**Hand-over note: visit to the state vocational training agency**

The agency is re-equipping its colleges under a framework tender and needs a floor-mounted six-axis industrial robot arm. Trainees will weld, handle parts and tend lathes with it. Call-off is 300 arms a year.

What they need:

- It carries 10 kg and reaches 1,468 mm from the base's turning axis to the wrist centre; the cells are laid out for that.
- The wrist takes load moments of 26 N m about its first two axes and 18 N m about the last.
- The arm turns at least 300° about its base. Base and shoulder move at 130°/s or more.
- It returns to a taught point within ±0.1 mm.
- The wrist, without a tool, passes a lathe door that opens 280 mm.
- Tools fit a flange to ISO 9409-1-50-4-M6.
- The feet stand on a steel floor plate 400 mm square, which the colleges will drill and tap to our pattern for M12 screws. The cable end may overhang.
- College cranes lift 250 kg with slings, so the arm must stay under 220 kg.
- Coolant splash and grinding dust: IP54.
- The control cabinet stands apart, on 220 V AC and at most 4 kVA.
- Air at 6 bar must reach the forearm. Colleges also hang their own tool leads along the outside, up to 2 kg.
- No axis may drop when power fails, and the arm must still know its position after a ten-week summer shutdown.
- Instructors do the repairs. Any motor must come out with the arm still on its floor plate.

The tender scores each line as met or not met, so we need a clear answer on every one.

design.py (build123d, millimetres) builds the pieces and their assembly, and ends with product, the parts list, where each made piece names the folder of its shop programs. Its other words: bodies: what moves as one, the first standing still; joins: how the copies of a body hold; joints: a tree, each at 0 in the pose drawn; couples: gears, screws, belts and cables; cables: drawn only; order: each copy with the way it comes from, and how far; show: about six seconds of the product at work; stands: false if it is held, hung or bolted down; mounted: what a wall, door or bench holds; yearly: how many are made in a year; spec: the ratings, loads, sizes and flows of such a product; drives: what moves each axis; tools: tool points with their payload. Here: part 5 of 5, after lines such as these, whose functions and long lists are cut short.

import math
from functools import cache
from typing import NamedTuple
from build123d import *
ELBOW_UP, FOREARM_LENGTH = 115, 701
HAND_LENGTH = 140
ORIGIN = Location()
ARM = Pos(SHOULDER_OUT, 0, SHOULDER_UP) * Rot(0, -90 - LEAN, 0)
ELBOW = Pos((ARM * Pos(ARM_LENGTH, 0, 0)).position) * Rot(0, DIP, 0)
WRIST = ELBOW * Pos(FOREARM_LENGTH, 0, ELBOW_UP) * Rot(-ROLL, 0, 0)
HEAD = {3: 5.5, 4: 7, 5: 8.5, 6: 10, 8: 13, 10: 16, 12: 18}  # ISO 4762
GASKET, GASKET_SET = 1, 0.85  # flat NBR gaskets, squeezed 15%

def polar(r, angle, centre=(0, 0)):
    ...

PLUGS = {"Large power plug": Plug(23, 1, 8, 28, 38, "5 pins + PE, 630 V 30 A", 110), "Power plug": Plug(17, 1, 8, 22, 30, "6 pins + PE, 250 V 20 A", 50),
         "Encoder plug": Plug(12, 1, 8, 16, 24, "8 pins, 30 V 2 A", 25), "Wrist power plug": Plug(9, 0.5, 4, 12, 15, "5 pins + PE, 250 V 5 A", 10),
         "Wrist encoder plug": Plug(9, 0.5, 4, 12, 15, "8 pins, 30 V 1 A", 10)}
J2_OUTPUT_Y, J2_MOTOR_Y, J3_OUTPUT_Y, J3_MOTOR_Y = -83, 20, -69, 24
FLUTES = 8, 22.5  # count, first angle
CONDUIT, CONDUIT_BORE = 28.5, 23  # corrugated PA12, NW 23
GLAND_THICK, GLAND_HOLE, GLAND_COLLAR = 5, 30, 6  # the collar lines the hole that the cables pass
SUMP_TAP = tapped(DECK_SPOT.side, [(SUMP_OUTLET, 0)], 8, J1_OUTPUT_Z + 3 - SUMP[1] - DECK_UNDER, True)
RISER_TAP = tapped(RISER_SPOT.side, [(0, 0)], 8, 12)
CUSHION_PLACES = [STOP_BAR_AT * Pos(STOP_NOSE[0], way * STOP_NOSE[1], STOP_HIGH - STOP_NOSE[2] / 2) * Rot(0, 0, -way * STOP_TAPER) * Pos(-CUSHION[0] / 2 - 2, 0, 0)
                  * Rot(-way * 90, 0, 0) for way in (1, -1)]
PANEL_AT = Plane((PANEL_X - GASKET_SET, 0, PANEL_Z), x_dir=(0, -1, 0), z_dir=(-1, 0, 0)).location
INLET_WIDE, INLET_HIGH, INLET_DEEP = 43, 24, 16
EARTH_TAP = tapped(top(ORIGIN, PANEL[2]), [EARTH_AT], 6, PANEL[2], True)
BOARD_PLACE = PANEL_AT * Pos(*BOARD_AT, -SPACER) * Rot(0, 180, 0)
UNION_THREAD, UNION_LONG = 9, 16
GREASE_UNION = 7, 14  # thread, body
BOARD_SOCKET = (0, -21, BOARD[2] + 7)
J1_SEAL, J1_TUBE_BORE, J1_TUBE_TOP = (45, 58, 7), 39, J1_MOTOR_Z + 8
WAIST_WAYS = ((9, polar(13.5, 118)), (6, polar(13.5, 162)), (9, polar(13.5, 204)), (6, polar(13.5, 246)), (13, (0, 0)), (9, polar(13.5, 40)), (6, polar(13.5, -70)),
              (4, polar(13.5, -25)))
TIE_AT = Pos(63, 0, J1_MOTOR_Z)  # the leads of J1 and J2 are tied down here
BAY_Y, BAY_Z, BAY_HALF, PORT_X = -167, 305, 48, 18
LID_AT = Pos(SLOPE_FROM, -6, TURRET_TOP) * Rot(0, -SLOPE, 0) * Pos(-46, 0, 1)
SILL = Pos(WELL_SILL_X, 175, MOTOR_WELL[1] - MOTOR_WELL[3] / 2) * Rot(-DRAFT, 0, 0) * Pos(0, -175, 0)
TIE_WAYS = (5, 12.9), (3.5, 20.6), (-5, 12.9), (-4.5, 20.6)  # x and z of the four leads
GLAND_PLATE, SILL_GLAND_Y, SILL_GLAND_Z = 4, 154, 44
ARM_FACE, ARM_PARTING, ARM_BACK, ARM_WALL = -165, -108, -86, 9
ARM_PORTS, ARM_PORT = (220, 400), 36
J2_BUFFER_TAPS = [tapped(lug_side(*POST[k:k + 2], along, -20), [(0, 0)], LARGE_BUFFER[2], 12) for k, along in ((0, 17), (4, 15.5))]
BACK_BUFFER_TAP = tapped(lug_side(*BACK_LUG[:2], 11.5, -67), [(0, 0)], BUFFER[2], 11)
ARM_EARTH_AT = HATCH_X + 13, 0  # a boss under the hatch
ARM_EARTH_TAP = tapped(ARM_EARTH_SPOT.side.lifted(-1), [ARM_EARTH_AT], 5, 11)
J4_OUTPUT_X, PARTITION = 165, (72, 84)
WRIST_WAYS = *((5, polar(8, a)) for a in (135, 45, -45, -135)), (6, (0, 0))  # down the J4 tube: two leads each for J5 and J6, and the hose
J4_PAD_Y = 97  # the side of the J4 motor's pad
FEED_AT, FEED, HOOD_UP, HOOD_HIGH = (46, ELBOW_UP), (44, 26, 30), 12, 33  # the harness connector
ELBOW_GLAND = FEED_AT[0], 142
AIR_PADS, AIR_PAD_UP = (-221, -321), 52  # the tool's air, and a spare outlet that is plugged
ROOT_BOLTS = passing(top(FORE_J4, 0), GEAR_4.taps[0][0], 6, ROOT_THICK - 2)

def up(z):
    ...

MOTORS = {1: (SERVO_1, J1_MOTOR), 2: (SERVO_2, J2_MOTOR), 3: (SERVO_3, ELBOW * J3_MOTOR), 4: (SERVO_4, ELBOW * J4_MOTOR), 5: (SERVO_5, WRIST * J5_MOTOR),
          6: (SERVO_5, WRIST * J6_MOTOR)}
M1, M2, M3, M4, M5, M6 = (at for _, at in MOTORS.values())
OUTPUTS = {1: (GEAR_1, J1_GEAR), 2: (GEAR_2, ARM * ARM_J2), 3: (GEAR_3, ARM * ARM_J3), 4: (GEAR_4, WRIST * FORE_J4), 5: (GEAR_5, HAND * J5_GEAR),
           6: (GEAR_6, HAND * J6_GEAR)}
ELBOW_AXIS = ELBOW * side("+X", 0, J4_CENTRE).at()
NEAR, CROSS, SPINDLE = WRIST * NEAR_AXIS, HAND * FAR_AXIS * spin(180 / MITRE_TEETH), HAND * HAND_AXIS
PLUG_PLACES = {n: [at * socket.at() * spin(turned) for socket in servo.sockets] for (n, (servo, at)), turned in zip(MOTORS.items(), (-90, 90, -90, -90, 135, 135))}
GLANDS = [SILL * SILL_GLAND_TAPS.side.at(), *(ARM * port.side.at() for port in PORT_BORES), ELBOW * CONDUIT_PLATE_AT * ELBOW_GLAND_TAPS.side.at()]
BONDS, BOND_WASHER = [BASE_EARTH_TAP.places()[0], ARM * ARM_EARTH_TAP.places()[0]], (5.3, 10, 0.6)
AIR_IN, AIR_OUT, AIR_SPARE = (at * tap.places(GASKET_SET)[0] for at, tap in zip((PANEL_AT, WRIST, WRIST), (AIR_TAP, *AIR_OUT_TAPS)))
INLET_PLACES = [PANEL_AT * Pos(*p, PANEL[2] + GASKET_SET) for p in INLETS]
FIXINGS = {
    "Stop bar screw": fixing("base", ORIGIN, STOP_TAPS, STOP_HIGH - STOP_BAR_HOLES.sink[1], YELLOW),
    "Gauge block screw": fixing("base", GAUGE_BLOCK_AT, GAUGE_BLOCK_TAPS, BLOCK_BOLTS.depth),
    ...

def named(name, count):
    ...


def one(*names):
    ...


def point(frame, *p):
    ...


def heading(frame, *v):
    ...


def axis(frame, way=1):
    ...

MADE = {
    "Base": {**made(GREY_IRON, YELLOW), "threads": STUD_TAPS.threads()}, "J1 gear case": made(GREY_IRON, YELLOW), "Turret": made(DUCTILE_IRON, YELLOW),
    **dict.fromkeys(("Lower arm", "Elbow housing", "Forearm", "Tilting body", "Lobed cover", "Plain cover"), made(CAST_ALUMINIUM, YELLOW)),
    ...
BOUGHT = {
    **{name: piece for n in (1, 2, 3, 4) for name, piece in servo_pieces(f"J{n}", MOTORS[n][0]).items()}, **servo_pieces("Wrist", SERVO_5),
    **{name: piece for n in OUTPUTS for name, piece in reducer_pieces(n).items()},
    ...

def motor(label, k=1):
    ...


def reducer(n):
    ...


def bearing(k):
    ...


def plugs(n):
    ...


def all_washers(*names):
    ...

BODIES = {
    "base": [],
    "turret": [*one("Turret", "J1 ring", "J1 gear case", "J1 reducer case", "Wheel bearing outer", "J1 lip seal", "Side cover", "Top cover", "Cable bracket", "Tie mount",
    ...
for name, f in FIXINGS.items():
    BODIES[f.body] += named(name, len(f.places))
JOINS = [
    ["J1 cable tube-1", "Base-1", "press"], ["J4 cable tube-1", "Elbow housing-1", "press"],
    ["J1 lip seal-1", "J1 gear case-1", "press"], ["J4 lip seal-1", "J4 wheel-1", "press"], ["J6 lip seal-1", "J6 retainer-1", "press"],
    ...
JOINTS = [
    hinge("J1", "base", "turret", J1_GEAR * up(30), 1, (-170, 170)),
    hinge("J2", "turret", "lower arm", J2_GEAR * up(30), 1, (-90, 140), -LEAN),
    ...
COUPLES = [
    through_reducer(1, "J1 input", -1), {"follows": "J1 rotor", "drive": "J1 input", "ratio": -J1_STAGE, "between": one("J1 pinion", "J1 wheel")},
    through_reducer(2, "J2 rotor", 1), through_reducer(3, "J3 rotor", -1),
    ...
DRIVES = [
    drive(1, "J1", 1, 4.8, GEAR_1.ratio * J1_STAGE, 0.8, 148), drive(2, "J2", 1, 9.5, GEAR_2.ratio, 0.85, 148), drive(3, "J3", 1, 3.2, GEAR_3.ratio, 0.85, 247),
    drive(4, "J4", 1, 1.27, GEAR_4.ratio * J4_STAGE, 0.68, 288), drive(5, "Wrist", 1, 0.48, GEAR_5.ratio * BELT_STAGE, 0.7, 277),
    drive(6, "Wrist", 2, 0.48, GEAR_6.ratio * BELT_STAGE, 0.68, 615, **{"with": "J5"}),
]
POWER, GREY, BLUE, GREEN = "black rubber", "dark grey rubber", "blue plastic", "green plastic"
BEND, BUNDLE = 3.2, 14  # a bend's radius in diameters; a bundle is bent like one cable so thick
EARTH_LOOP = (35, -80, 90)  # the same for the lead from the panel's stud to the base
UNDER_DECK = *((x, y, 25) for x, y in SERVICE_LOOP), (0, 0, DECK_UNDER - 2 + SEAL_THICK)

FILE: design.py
SLACK_LOOP = (0, 0, J1_TUBE_TOP + 20), (0, 0, 300), (-130, 0, 290), (-75, -118, 278), (62, -118, 266), (64, -66, 252)  # hangs free in the turret
CONDUIT_WAYS = polar(5, -90), polar(7, 62), polar(8.5, 175), polar(8.5, 126)  # power trunk, encoder trunk, hose, earth lead
J2_ARCH_Y, IN_ARM_Y = 205, -138  # beyond the motors' ends the conduits arch over their axes
ARCH_FROM_ARM = (ARM_PORTS[1], -32, 0), (ARM_PORTS[1], 170, 20)  # the elbow's arch leans back, away from the forearm
ARCH_TO_ELBOW = (ELBOW_GLAND[0] - 18, 190, ELBOW_GLAND[1]), (ELBOW_GLAND[0], 148, ELBOW_GLAND[1])
COIL_FROM, COIL_R, COIL_PITCH, COIL_TURNS = -440, 24, 85, 2  # the wrist's leads lie in a loose coil in the forearm
HOOD_FACE, HOOD_LOW = J3_MOTOR_Y + FEED[2], FEED_AT[1] + HOOD_UP - HOOD_HIGH / 2


def run(body, frame, d, *path, aside=(0, 0, 0)):
    """Points along a path of corners in that frame, with each corner rounded. aside: where this cable of a bundle lies at the start."""
    path, aside = [Vector(p) for p in path], Vector(aside)
    stops = [(path[0] + aside, path[1] - path[0])]
    for a, b, c in zip(path, path[1:], path[2:]):
        before, after = (b - a).normalized(), (c - b).normalized()
        reach = BEND * d * math.tan(math.radians(before.get_angle(after)) / 2)
        turned = aside - (before + after) * (aside.dot(after) / (1 + before.dot(after)))
        stops += [(b - before * reach + aside, before), (b + after * reach + turned, after)] if reach > d / 2 else [(b + aside, before + after)]
        aside = turned
    stops.append((path[-1] + aside, path[-1] - path[-2]))
    kept = [stop for stop, ahead in zip(stops[1:], stops[2:]) if min((ahead[0] - stop[0]).length, (stop[0] - stops[0][0]).length) > 3]
    return [[body, point(frame, *p), heading(frame, *way)] for p, way in [stops[0], *kept, stops[-1]]]


def cable(d, finish, *runs):
    return {"d": d, "finish": finish, "through": sum(runs, [])}


def mouth(k, n, frame=ORIGIN, beyond=0):
    return (frame.inverse() * PLUG_PLACES[n][k] * Pos(PLUGS[MOTORS[n][0].plugs[k]].mouth) * Pos(0, beyond, 0)).position


def inlet_back(k, u, v):
    return (INLET_PLACES[k] * Pos(u, v, -INLET_DEEP)).position


def up_the_waist(way, start):
    """From the panel, round the service loop under the deck, up the J1 tube and round the slack loop."""
    x, y = WAIST_WAYS[way][1]
    return [["base", point(ORIGIN, *start), [1, 0, 0]], *run("base", ORIGIN, BUNDLE, *UNDER_DECK, aside=(0, -x, -y)),
            *run("turret", ORIGIN, BUNDLE, *SLACK_LOOP, aside=(x, y, 0))]

def motor_lead(way, finish, k, n, rises):
    """Through the tie, and up beside the J1 motor from y = rises."""
    d, (x, _, z), end = WAIST_WAYS[way][0], TIE_AT.position + (TIE_WAYS[way][0], 0, TIE_WAYS[way][1]), mouth(k, n)
    return cable(d, finish, up_the_waist(way, STARTS[way]), run("turret", ORIGIN, d, (x, -8, z), (x, rises, z), (x, rises + 56, end.Z), (x, end.Y, end.Z), end))


def over_the_shoulder(k):
    u, v = CONDUIT_WAYS[k]
    return up_the_waist(4 + k, STARTS[4 + k]) + run("turret", SILL, BUNDLE, (0, 20, 10), (0, 50, 10), (0, 118, SILL_GLAND_Z), (0, J2_ARCH_Y, SILL_GLAND_Z), aside=(u, 0, v))


def trunk(k, finish, hood):
    """Through the shoulder's conduit, the lower arm and the elbow's conduit to its place on the junction's hood."""
    (u, v), (low, high), (x, z) = CONDUIT_WAYS[k], ARM_PORTS, ELBOW_GLAND
    return cable(WAIST_WAYS[4 + k][0], finish, over_the_shoulder(k),
                 run("lower arm", ARM, BUNDLE, (low, J2_ARCH_Y, 0), (low, IN_ARM_Y, 0), (high, IN_ARM_Y, 0), *ARCH_FROM_ARM, aside=(-v, 0, -u)),
                 run("elbow", ELBOW, BUNDLE, *ARCH_TO_ELBOW, (x, J4_PAD_Y + GLAND_PLATE, z), aside=(u, 0, -v)),
                 [["elbow", point(ELBOW, x + hood[0], HOOD_FACE, z + hood[1]), heading(ELBOW, 0, -1, 0)]])


def arm_earth_lead():
    (u, v), d, (x, z), y = CONDUIT_WAYS[3], WAIST_WAYS[7][0], ARM_EARTH_AT, ARM_EARTH_TAP.places(3)[0].position.Y
    port = ARM_PORTS[0] - v
    return cable(d, GREEN, over_the_shoulder(3), run("lower arm", ARM, d, (port, J2_ARCH_Y, -u), (port, y - 8, -u), (port, y - 8, 34), (x, y, 34), (x, y, z + HEAD[5] / 2)))


def conduits():
    """Each runs from the floor of one gland to that of the next."""
    floor, (low, high), (x, z) = 2 * GLAND_THICK, ARM_PORTS, ELBOW_GLAND
    sill, arm, plate = SILL_GLAND_Y + GLAND_PLATE / 2 + floor, ARM_BACK - 1 + floor, J4_PAD_Y + GLAND_PLATE + floor
    return [cable(CONDUIT, "black plastic", run("turret", SILL, CONDUIT, (0, sill, SILL_GLAND_Z), (0, J2_ARCH_Y, SILL_GLAND_Z)),
                  run("lower arm", ARM, CONDUIT, (low, J2_ARCH_Y, 0), (low, arm, 0))),
            cable(CONDUIT, "black plastic", run("lower arm", ARM, CONDUIT, (high, arm, 0), *ARCH_FROM_ARM), run("elbow", ELBOW, CONDUIT, *ARCH_TO_ELBOW, (x, plate, z)))]


def elbow_lead(d, finish, k, n, x):
    end, z = mouth(k, n, ELBOW), HOOD_LOW + 4.5
    return cable(d, finish, run("elbow", ELBOW, d, (x, HOOD_FACE, z), (x, HOOD_FACE + 8, z), (end.X, end.Y, max(z, end.Z + 4 * d)), end))


def down_the_forearm(way, finish, *onward):
    d, (y, z) = WRIST_WAYS[way]
    return cable(d, finish, run("elbow", ELBOW, d, (FEED_AT[0] + (FEED[0] - 10) / 2, y, ELBOW_UP + z), (J4_OUTPUT_X, y, ELBOW_UP + z)), *onward)


def wrist_lead(way, finish, n, k):
    (d, (y, z)), corner = WRIST_WAYS[way], mouth(k, n, WRIST, 17)
    angles = [math.degrees(math.atan2(z, y)) + 90 * quarter for quarter in range(4 * COIL_TURNS)]
    coil = [["forearm", point(WRIST, COIL_FROM + COIL_PITCH * quarter / 4, *polar(COIL_R, a)), heading(WRIST, COIL_PITCH, *polar(2 * math.pi * COIL_R, a + 90))]
            for quarter, a in enumerate(angles) if quarter]
    return down_the_forearm(way, finish, coil, run("forearm", WRIST, d, (COIL_FROM + COIL_TURNS * COIL_PITCH + 25, corner.Y, corner.Z), corner, mouth(k, n, WRIST)))


AIR_TAIL, AIR_END = (AIR_IN * up(-UNION_LONG)).position, (AIR_PADS[0], 0, AIR_PAD_UP + GASKET_SET - UNION_LONG)
EARTH_TIP, BATTERY = (PANEL_AT * EARTH_TAP.places(-16)[0]).position, (BOARD_PLACE * Pos(BOARD_SOCKET)).position
BASE_BOND = (BONDS[0] * Pos(-HEAD[5] / 2, 0, 3.5)).position
STARTS = inlet_back(0, 0, -22), inlet_back(1, -6, -14), inlet_back(0, -6, -10), inlet_back(1, 8, 22), inlet_back(0, 8, 30), inlet_back(1, -6, -26), AIR_TAIL, EARTH_TIP
DRAIN_ENDS = [tap.places(GREASE_UNION[1] - 8)[0].position for tap in (SUMP_TAP, RISER_TAP)]
CABLES = [
    motor_lead(2, POWER, 0, 1, 50), motor_lead(3, GREY, 1, 1, 44), motor_lead(0, POWER, 0, 2, 40), motor_lead(1, GREY, 1, 2, 30),
    trunk(0, POWER, (0, -5)), trunk(1, GREY, (8, -15)), trunk(2, BLUE, (-10, -10)), arm_earth_lead(), *conduits(),
    elbow_lead(7, POWER, 0, 3, 61), elbow_lead(5, GREY, 1, 3, 50), elbow_lead(6, POWER, 0, 4, 35), elbow_lead(5, GREY, 1, 4, 27),
    wrist_lead(0, POWER, 5, 0), wrist_lead(1, GREY, 5, 1), wrist_lead(2, POWER, 6, 0), wrist_lead(3, GREY, 6, 1),
    down_the_forearm(4, BLUE, run("forearm", WRIST, 6, (COIL_FROM, 0, 0), (AIR_PADS[0], 0, 0), AIR_END)),
    cable(3, GREEN, run("base", ORIGIN, 3, EARTH_TIP, EARTH_TIP + (18, 0, 0), inlet_back(0, 12, -36) + (14, 0, 0), inlet_back(0, 12, -36))),
    cable(4, GREEN, run("base", ORIGIN, 4, EARTH_TIP, EARTH_TIP + (25, 0, 0), EARTH_TIP + EARTH_LOOP, BASE_BOND + (-70, -40, -6), BASE_BOND - (20, 0, 0), BASE_BOND)),
    cable(3, "red plastic", run("base", ORIGIN, 3, BATTERY, BATTERY + (14, 0, 0), inlet_back(1, 13, 0) + (18, 0, 0), inlet_back(1, 13, 0))),
    cable(8, "white plastic", run("base", ORIGIN, 8, DRAIN_ENDS[0], *((end.X, end.Y, 26) for end in DRAIN_ENDS), DRAIN_ENDS[1])),  # J1's grease drain
]


# ---------------------------------------------------------------- order of assembly
def put(what, way=None, travel=0, **more):
    return {"put": [what] if isinstance(what, str) else what, **({"from": way, "travel": travel} if way else {}), **more}


def drive_in(*names):
    return [put(named(name, len(FIXINGS[name].places)), axis(FIXINGS[name].places[0]), FIXINGS[name].length + 2) for name in names]


def group(name, *steps):
    return {"group": name, "steps": list(steps)}


def geared_motor(n, at):
    return group(f"J{n} motor", put([*motor(f"J{n}"), f"J{n} motor rotor-1"]), put(f"J{n} pinion-1", axis(at), 40), put(f"J{n} pinion washer-1", axis(at), 10),
                 *drive_in(f"J{n} pinion screw"))


def coaxial_drive(n, at, travel):
    """The reducer goes in from the near side; its input gear comes from the far side, on the motor."""
    return [put(reducer(n)[:2], NEAR_SIDE, travel), *drive_in(f"J{n} case screw"), put(f"J{n} motor O-ring-1", FAR_SIDE, 8),
            group(f"J{n} motor", put([*motor(f"J{n}"), f"J{n} motor rotor-1"]), put(f"J{n} reducer input-1", axis(at), 60), *drive_in(f"J{n} input screw")),
            put(f"@J{n} motor", FAR_SIDE, 100), *drive_in(f"J{n} motor screw", f"J{n} grease plug")]


def plug_in(n):
    return put(plugs(n), axis(PLUG_PLACES[n][0]), 12)


def spindle(k, name, at):
    return group(name, put(f"{name}-1"), put(bearing(2 * k - 1), axis(at, -1), 30), put(bearing(2 * k), axis(at), 30))


def wrist_motor(n, at):
    k = n - 4
    return [group(f"J{n} motor", put([*motor("Wrist", k), f"Wrist motor rotor-{k}"]), put(f"Motor plate-{k}", axis(at), 20), *drive_in(f"J{n} motor screw"),
                  put(f"Motor pulley-{k}", axis(at), 20),
                  put(f"Motor pulley washer-{k}", axis(at), 5), *drive_in(f"J{n} rotor screw"),
                  plug_in(n)), put(f"@J{n} motor", axis(at), 110), *drive_in(f"J{n} plate screw")]


def in_its_flute(k):
    """A washer and a screw of the forearm's flange are laid into their flute from outside, and driven home."""
    screw = FIXINGS["J4 output screw"]
    out = heading(OUTPUTS[4][1], *ROOT_BOLTS.points[k], 0)
    return [put(f"J4 output {what}-{k + 1}", path=[[round(c * lift, 3) for c in FORWARD], [round(40 * c, 3) for c in out]])
            for what, lift in (("washer", 3), ("screw", screw.length + 1))]


def generator(n, way, sleeve, key):
    """A wave generator is drawn up against its sleeve before the rest of the reducer goes over it."""
    return [put(f"Shaft sleeve-{sleeve}", way, 20), key, put(f"J{n} reducer input-1", way, 15), put(f"Shaft washer-{n}", way, 5), *drive_in(f"J{n} generator screw")]


def sealed_end(k, at):
    return [put(f"Shaft sleeve-{k + 1}", axis(at), 20), put(f"Input lip seal-{k}", axis(at), 20)]


def key_in(k, at):
    return put(f"Key-{k}", heading(at, 1, 0, 0), 4)


ABOVE, BELOW, NEAR_SIDE, FAR_SIDE = [0, 0, 1], [0, 0, -1], [0, -1, 0], [0, 1, 0]
FORWARD, BACKWARD = axis(ELBOW_AXIS), axis(ELBOW_AXIS, -1)
# The base is bolted to a stand that is open underneath, and all that goes in from below does so before the arm goes on
ORDER = [
    put("Base-1"), put("J1 cable tube-1", BELOW, 165), put("Dowel 8-1", ABOVE, 20),
    *drive_in("Levelling stud"), put(named("Stud washer", 4), ABOVE, 30), put(named("Stud nut", 4), ABOVE, 30), *drive_in("Drain plug", "Deck plug"),
    put("Gauge block-1", ABOVE, 10), *drive_in("Gauge block screw"), put(named("Grease union", 2), BELOW, 85),
    put("Bond washer-1", BELOW, 75), *drive_in("Base earth screw"),
    group("stop bar", put("Stop bar-1"), *(put(cushion, axis(at), 5) for cushion, at in zip(named("Stop cushion", 2), CUSHION_PLACES))),
    put("@stop bar", ABOVE, 12), *drive_in("Stop bar screw"),
    group("waist", put(reducer(1)), put("J1 output O-ring-1", BELOW, 5), put("J1 case O-ring-1", ABOVE, 30), put("J1 ring-1", ABOVE, 30), *drive_in("J1 case screw"),
          put("J1 wheel-1", ABOVE, 10), *drive_in("J1 wheel screw"), put(one("Wheel bearing inner", "Wheel bearing outer"), ABOVE, 12),
          put("Gear case O-ring-1", ABOVE, 10),
          put("J1 gear case-1", ABOVE, 40), put("J1 lip seal-1", ABOVE, 10), put("Dowel 8-4", ABOVE, 12), *drive_in("J1 grease plug"), put("J1 motor O-ring-1", ABOVE, 8),
          put("Tie mount-1", ABOVE, 10), *drive_in("Tie mount screw"),
          put("Turret-1", ABOVE, 40), *drive_in("J1 ring screw", "Stop bolt"), geared_motor(1, M1), put("@J1 motor", ABOVE, 200), *drive_in("J1 motor screw")),
    put("@waist", ABOVE, 135), *drive_in("J1 output screw"), put("Bell mouth-1", path=[[0, 0, BAY_Z - J1_TUBE_TOP], [0, -220, 0]]),
    group("panel", put("Connector panel-1"), put(one("Power inlet gasket", "Inlet gasket", "Sealing washer"), axis(PANEL_AT), 5),
          put(one("Power inlet", "Encoder inlet", "Air union"), axis(PANEL_AT), 25), *drive_in("Inlet screw", "Earth screw"),
          put("Earth washer-1", axis(PANEL_AT, -1), 16), put(one("Earth nut", "Union nut"), axis(PANEL_AT, -1), 16),
          put(named("Board spacer", 4), axis(BOARD_PLACE), 6), put("Battery board-1", axis(BOARD_PLACE), 10), *drive_in("Board screw")),
    put("J1 cable seal-1", BELOW, 20), put("Panel gasket-1", axis(PANEL_AT), 10), put("@panel", axis(PANEL_AT), 40), *drive_in("Panel screw"),
    put("Bottom gasket-1", BELOW, 10), put("Bottom cover-1", BELOW, 10), *drive_in("Bottom cover screw"),
    put("Conduit bracket-1", axis(SILL), 10), *drive_in("Conduit bracket screw"), put("Conduit gland-1", axis(GLANDS[0]), 10), *drive_in("Turret gland screw"),
    put("J2 case O-ring-1", NEAR_SIDE, 5), *coaxial_drive(2, M2, 70), put("J2 output O-ring-1", NEAR_SIDE, 5),
    group("lower arm", put("Lower arm-1"), put(["Dowel 8-2", "Dowel 8-3"], FAR_SIDE, 12), put(["Conduit gland-2", "Conduit gland-3"], FAR_SIDE, 10),
          put("Bond washer-2", NEAR_SIDE, 70), *drive_in("Arm gland screw", "Arm earth screw"),
          *(put(buffer, axis(ARM * tap.side.at()), 12) for buffer, tap in zip([*named("Large buffer", 2), "Buffer-2"], [*J2_BUFFER_TAPS, BACK_BUFFER_TAP]))),
    put("@lower arm", NEAR_SIDE, 90), put("J2 clamp ring-1", NEAR_SIDE, 65), *drive_in("J2 output screw"), put("Shoulder disc-1", NEAR_SIDE, 45), *drive_in("Disc bolt"),
    put("Shoulder strap-1", NEAR_SIDE, 45),
    *drive_in("Disc screw", "Shoulder strap screw"),
    group("elbow", put("Elbow housing-1"), put("Buffer-1", heading(ELBOW, 0, 0, -1), 10), put("J3 case O-ring-1", NEAR_SIDE, 60), *coaxial_drive(3, M3, 110),
          put("J3 output O-ring-1", NEAR_SIDE, 20),
          put("J4 cable tube-1", FORWARD, 90),
          group("J4 reducer", put(reducer(4)), put("J4 wheel-1", BACKWARD, 10), *drive_in("J4 wheel screw"), put("J4 lip seal-1", BACKWARD, 10)),
          put("@J4 reducer", FORWARD, 85), put("J4 ring-1", FORWARD, 15), *drive_in("J4 ring screw", "J4 inlet plug", "J4 outlet plug")),
    put("@elbow", FAR_SIDE, 40), put(all_washers("J3 large washer", "J3 small washer"), NEAR_SIDE, 80), *drive_in("J3 large screw", "J3 small screw"),
    put("Elbow strap-1", NEAR_SIDE, 35), *drive_in("Elbow strap screw"),
    group("forearm", put("Forearm-1"), put("Dowel 6-1", BACKWARD, 12), put(["Sealing washer-2", "Sealing washer-3"], axis(AIR_OUT), 5),
          put("Air union-2", axis(AIR_OUT), 20), *drive_in("Air plug"),
          group("tilting body", put("Tilting body-1"), *drive_in("J6 inlet plug")), put("@tilting body", axis(SPINDLE), 140),
          put("Dowel 4-1", axis(NEAR), 70), put("Dowel 4-3", axis(CROSS), 65), put(reducer(5)[:2], axis(NEAR), 70),
          group("J5 input", put("J5 carrier-1"), spindle(1, "J5 shaft", NEAR), put("@J5 shaft", axis(NEAR, -1), 40), put("Bore circlip-1", axis(NEAR, -1), 20),
                *generator(5, axis(NEAR, -1), 1, key_in(1, NEAR)), *drive_in("J5 grease plug")),
          put("@J5 input", axis(NEAR), 40), *drive_in("J5 case screw"), put(all_washers("J5 output washer"), axis(CROSS), 130), *drive_in("J5 output screw"),
          group("trunnion", put("Trunnion-1"), spindle(2, "Cross shaft", CROSS), put("@Cross shaft", axis(CROSS, -1), 85), put("Bore circlip-2", axis(CROSS, -1), 25),
                put("Shaft sleeve-5", axis(CROSS, -1), 25), key_in(3, CROSS),
                put("Mitre gear-1", axis(CROSS, -1), 25), put("Shaft washer-3", axis(CROSS, -1), 5), *drive_in("Cross mitre screw")),
          put("@trunnion", axis(CROSS), 90), *drive_in("Trunnion screw"), put(one("Support bearing inner", "Support bearing outer"), axis(CROSS), 55),
          put("Shaft circlip-1", axis(CROSS), 40),
          group("J6 drive", put("J6 seat-1"), spindle(3, "J6 shaft", SPINDLE), put("@J6 shaft", axis(SPINDLE), 80), put("Bore circlip-3", axis(SPINDLE), 20),
                put("Shaft sleeve-6", axis(SPINDLE, -1), 25), key_in(5, SPINDLE),
                put("Mitre gear-2", axis(SPINDLE, -1), 25), put("Shaft washer-4", axis(SPINDLE, -1), 5), *drive_in("J6 mitre screw"),
                *generator(6, axis(SPINDLE), 4, key_in(6, SPINDLE)), put(reducer(6)[:2], axis(SPINDLE), 20), *drive_in("J6 case screw", "J6 outlet plug")),
          put("@J6 drive", axis(SPINDLE), 70),
          group("J6 retainer", put("J6 retainer-1"), put("J6 lip seal-1", axis(SPINDLE, -1), 35)), put("@J6 retainer", axis(SPINDLE), 40), *drive_in("J6 ring screw"),
          group("flange", put("Tool flange-1"), put("Dowel 4-2", axis(SPINDLE, -1), 12)), put("@flange", axis(SPINDLE), 12), *drive_in("J6 output screw"),
          *sealed_end(1, NEAR), *sealed_end(2, CROSS),
          key_in(2, NEAR), put("Shaft pulley-1", axis(NEAR), 20), put("Shaft washer-1", axis(NEAR), 5), *drive_in("J5 pulley screw"), *wrist_motor(5, M5),
          put("Belt-1", in_place="wound"),  # each endless belt is slipped over its pulleys while the motor's plate is loose
          key_in(4, CROSS), put("Shaft pulley-2", axis(CROSS), 20), put("Shaft washer-2", axis(CROSS), 5), *drive_in("J6 pulley screw"), *wrist_motor(6, M6),
          put("Belt-2", in_place="wound")),
    put("@forearm", FORWARD, 20), *(step for k in range(FLUTES[0]) for step in in_its_flute(k)),
    put("Zero block-1", heading(ELBOW, 0, -1, 0), 20), *drive_in("Zero block screw"),
    put("J4 cable seal-1", BACKWARD, 14), put("Elbow junction-1", FAR_SIDE, 70), *drive_in("Elbow junction screw"),  # once the wrist's leads are through the J4 tube
    geared_motor(4, M4), put("@J4 motor", BACKWARD, 40), *drive_in("J4 motor screw"),
    put("Conduit plate-1", FAR_SIDE, 10), *drive_in("Conduit plate screw"), put("Conduit gland-4", FAR_SIDE, 10), *drive_in("Elbow gland screw"),
    *(plug_in(n) for n in (1, 2, 3, 4)),
    put("Lobed gasket-1", axis(NEAR), 25), put("Lobed cover-1", axis(NEAR), 25), *drive_in("Lobed cover screw"),
    put("Plain gasket-1", axis(CROSS), 25), put("Plain cover-1", axis(CROSS), 25), *drive_in("Plain cover screw"),
    put("Elbow lid-1", axis(ELBOW), 50), *drive_in("Elbow lid screw"), put("Hatch-1", NEAR_SIDE, 10), *drive_in("Hatch screw"),
    put("Side cover-1", NEAR_SIDE, 10), *drive_in("Side cover screw"), put("Top cover-1", axis(LID_AT), 10), *drive_in("Top cover screw"),
    put("Cable bracket-1", ABOVE, 10), *drive_in("Bracket screw"),
    put("Cable tie-1", in_place="tied"),
]

product = {
    "name": "Six-axis industrial robot arm, 10 kg, 1468 mm",
    "yearly": 300,
    "pieces": {**{name: {"folder": name.lower().replace(" ", "_"), **piece} for name, piece in MADE.items()}, **BOUGHT},
    "bodies": BODIES,
    "joins": JOINS,
    "joints": JOINTS,
    "couples": COUPLES,
    "drives": DRIVES,
    "tools": [{"on": "Tool flange-1", "at": point(SPINDLE, 0, 0, HAND_LENGTH), "payload_kg": 10}],
    "cables": CABLES,
    "order": ORDER,
    "show": [
        {"move": {"J1": -55, "J2": 30, "J3": -15, "J4": 6, "J5": -2, "J6": -90}, "seconds": 1.2},
        {"move": {"J2": 62, "J3": -18, "J5": -31}, "seconds": 0.8},
        {"move": {"J2": 20, "J3": -35, "J5": 25}, "seconds": 0.8},
        {"move": {"J1": 70, "J4": 96, "J5": -110, "J6": 270}, "seconds": 1.5},
        {"move": {"J2": 55, "J3": -15, "J4": 6, "J5": -27, "J6": 180}, "seconds": 1},
        {"move": {"J1": 0, "J2": 0, "J3": 0, "J4": 0, "J5": 0, "J6": 0}, "seconds": 1.2},
    ],
    "stands": False,  # four M12 screws of class 10.9 and two dowels hold it on a steel floor plate; they belong to the site
    "mounted": ["Base-1"],
    "spec": {"grams": 181000, "volts": 220, "watts": 4000, "ip": 54, "mates": [["Tool flange-1", "PCD 50"]],
             "loads": [{"joint": joint, "newton_metres": allowed} for joint, allowed in (("J4", 26), ("J5", 26), ("J6", 18))]},
}
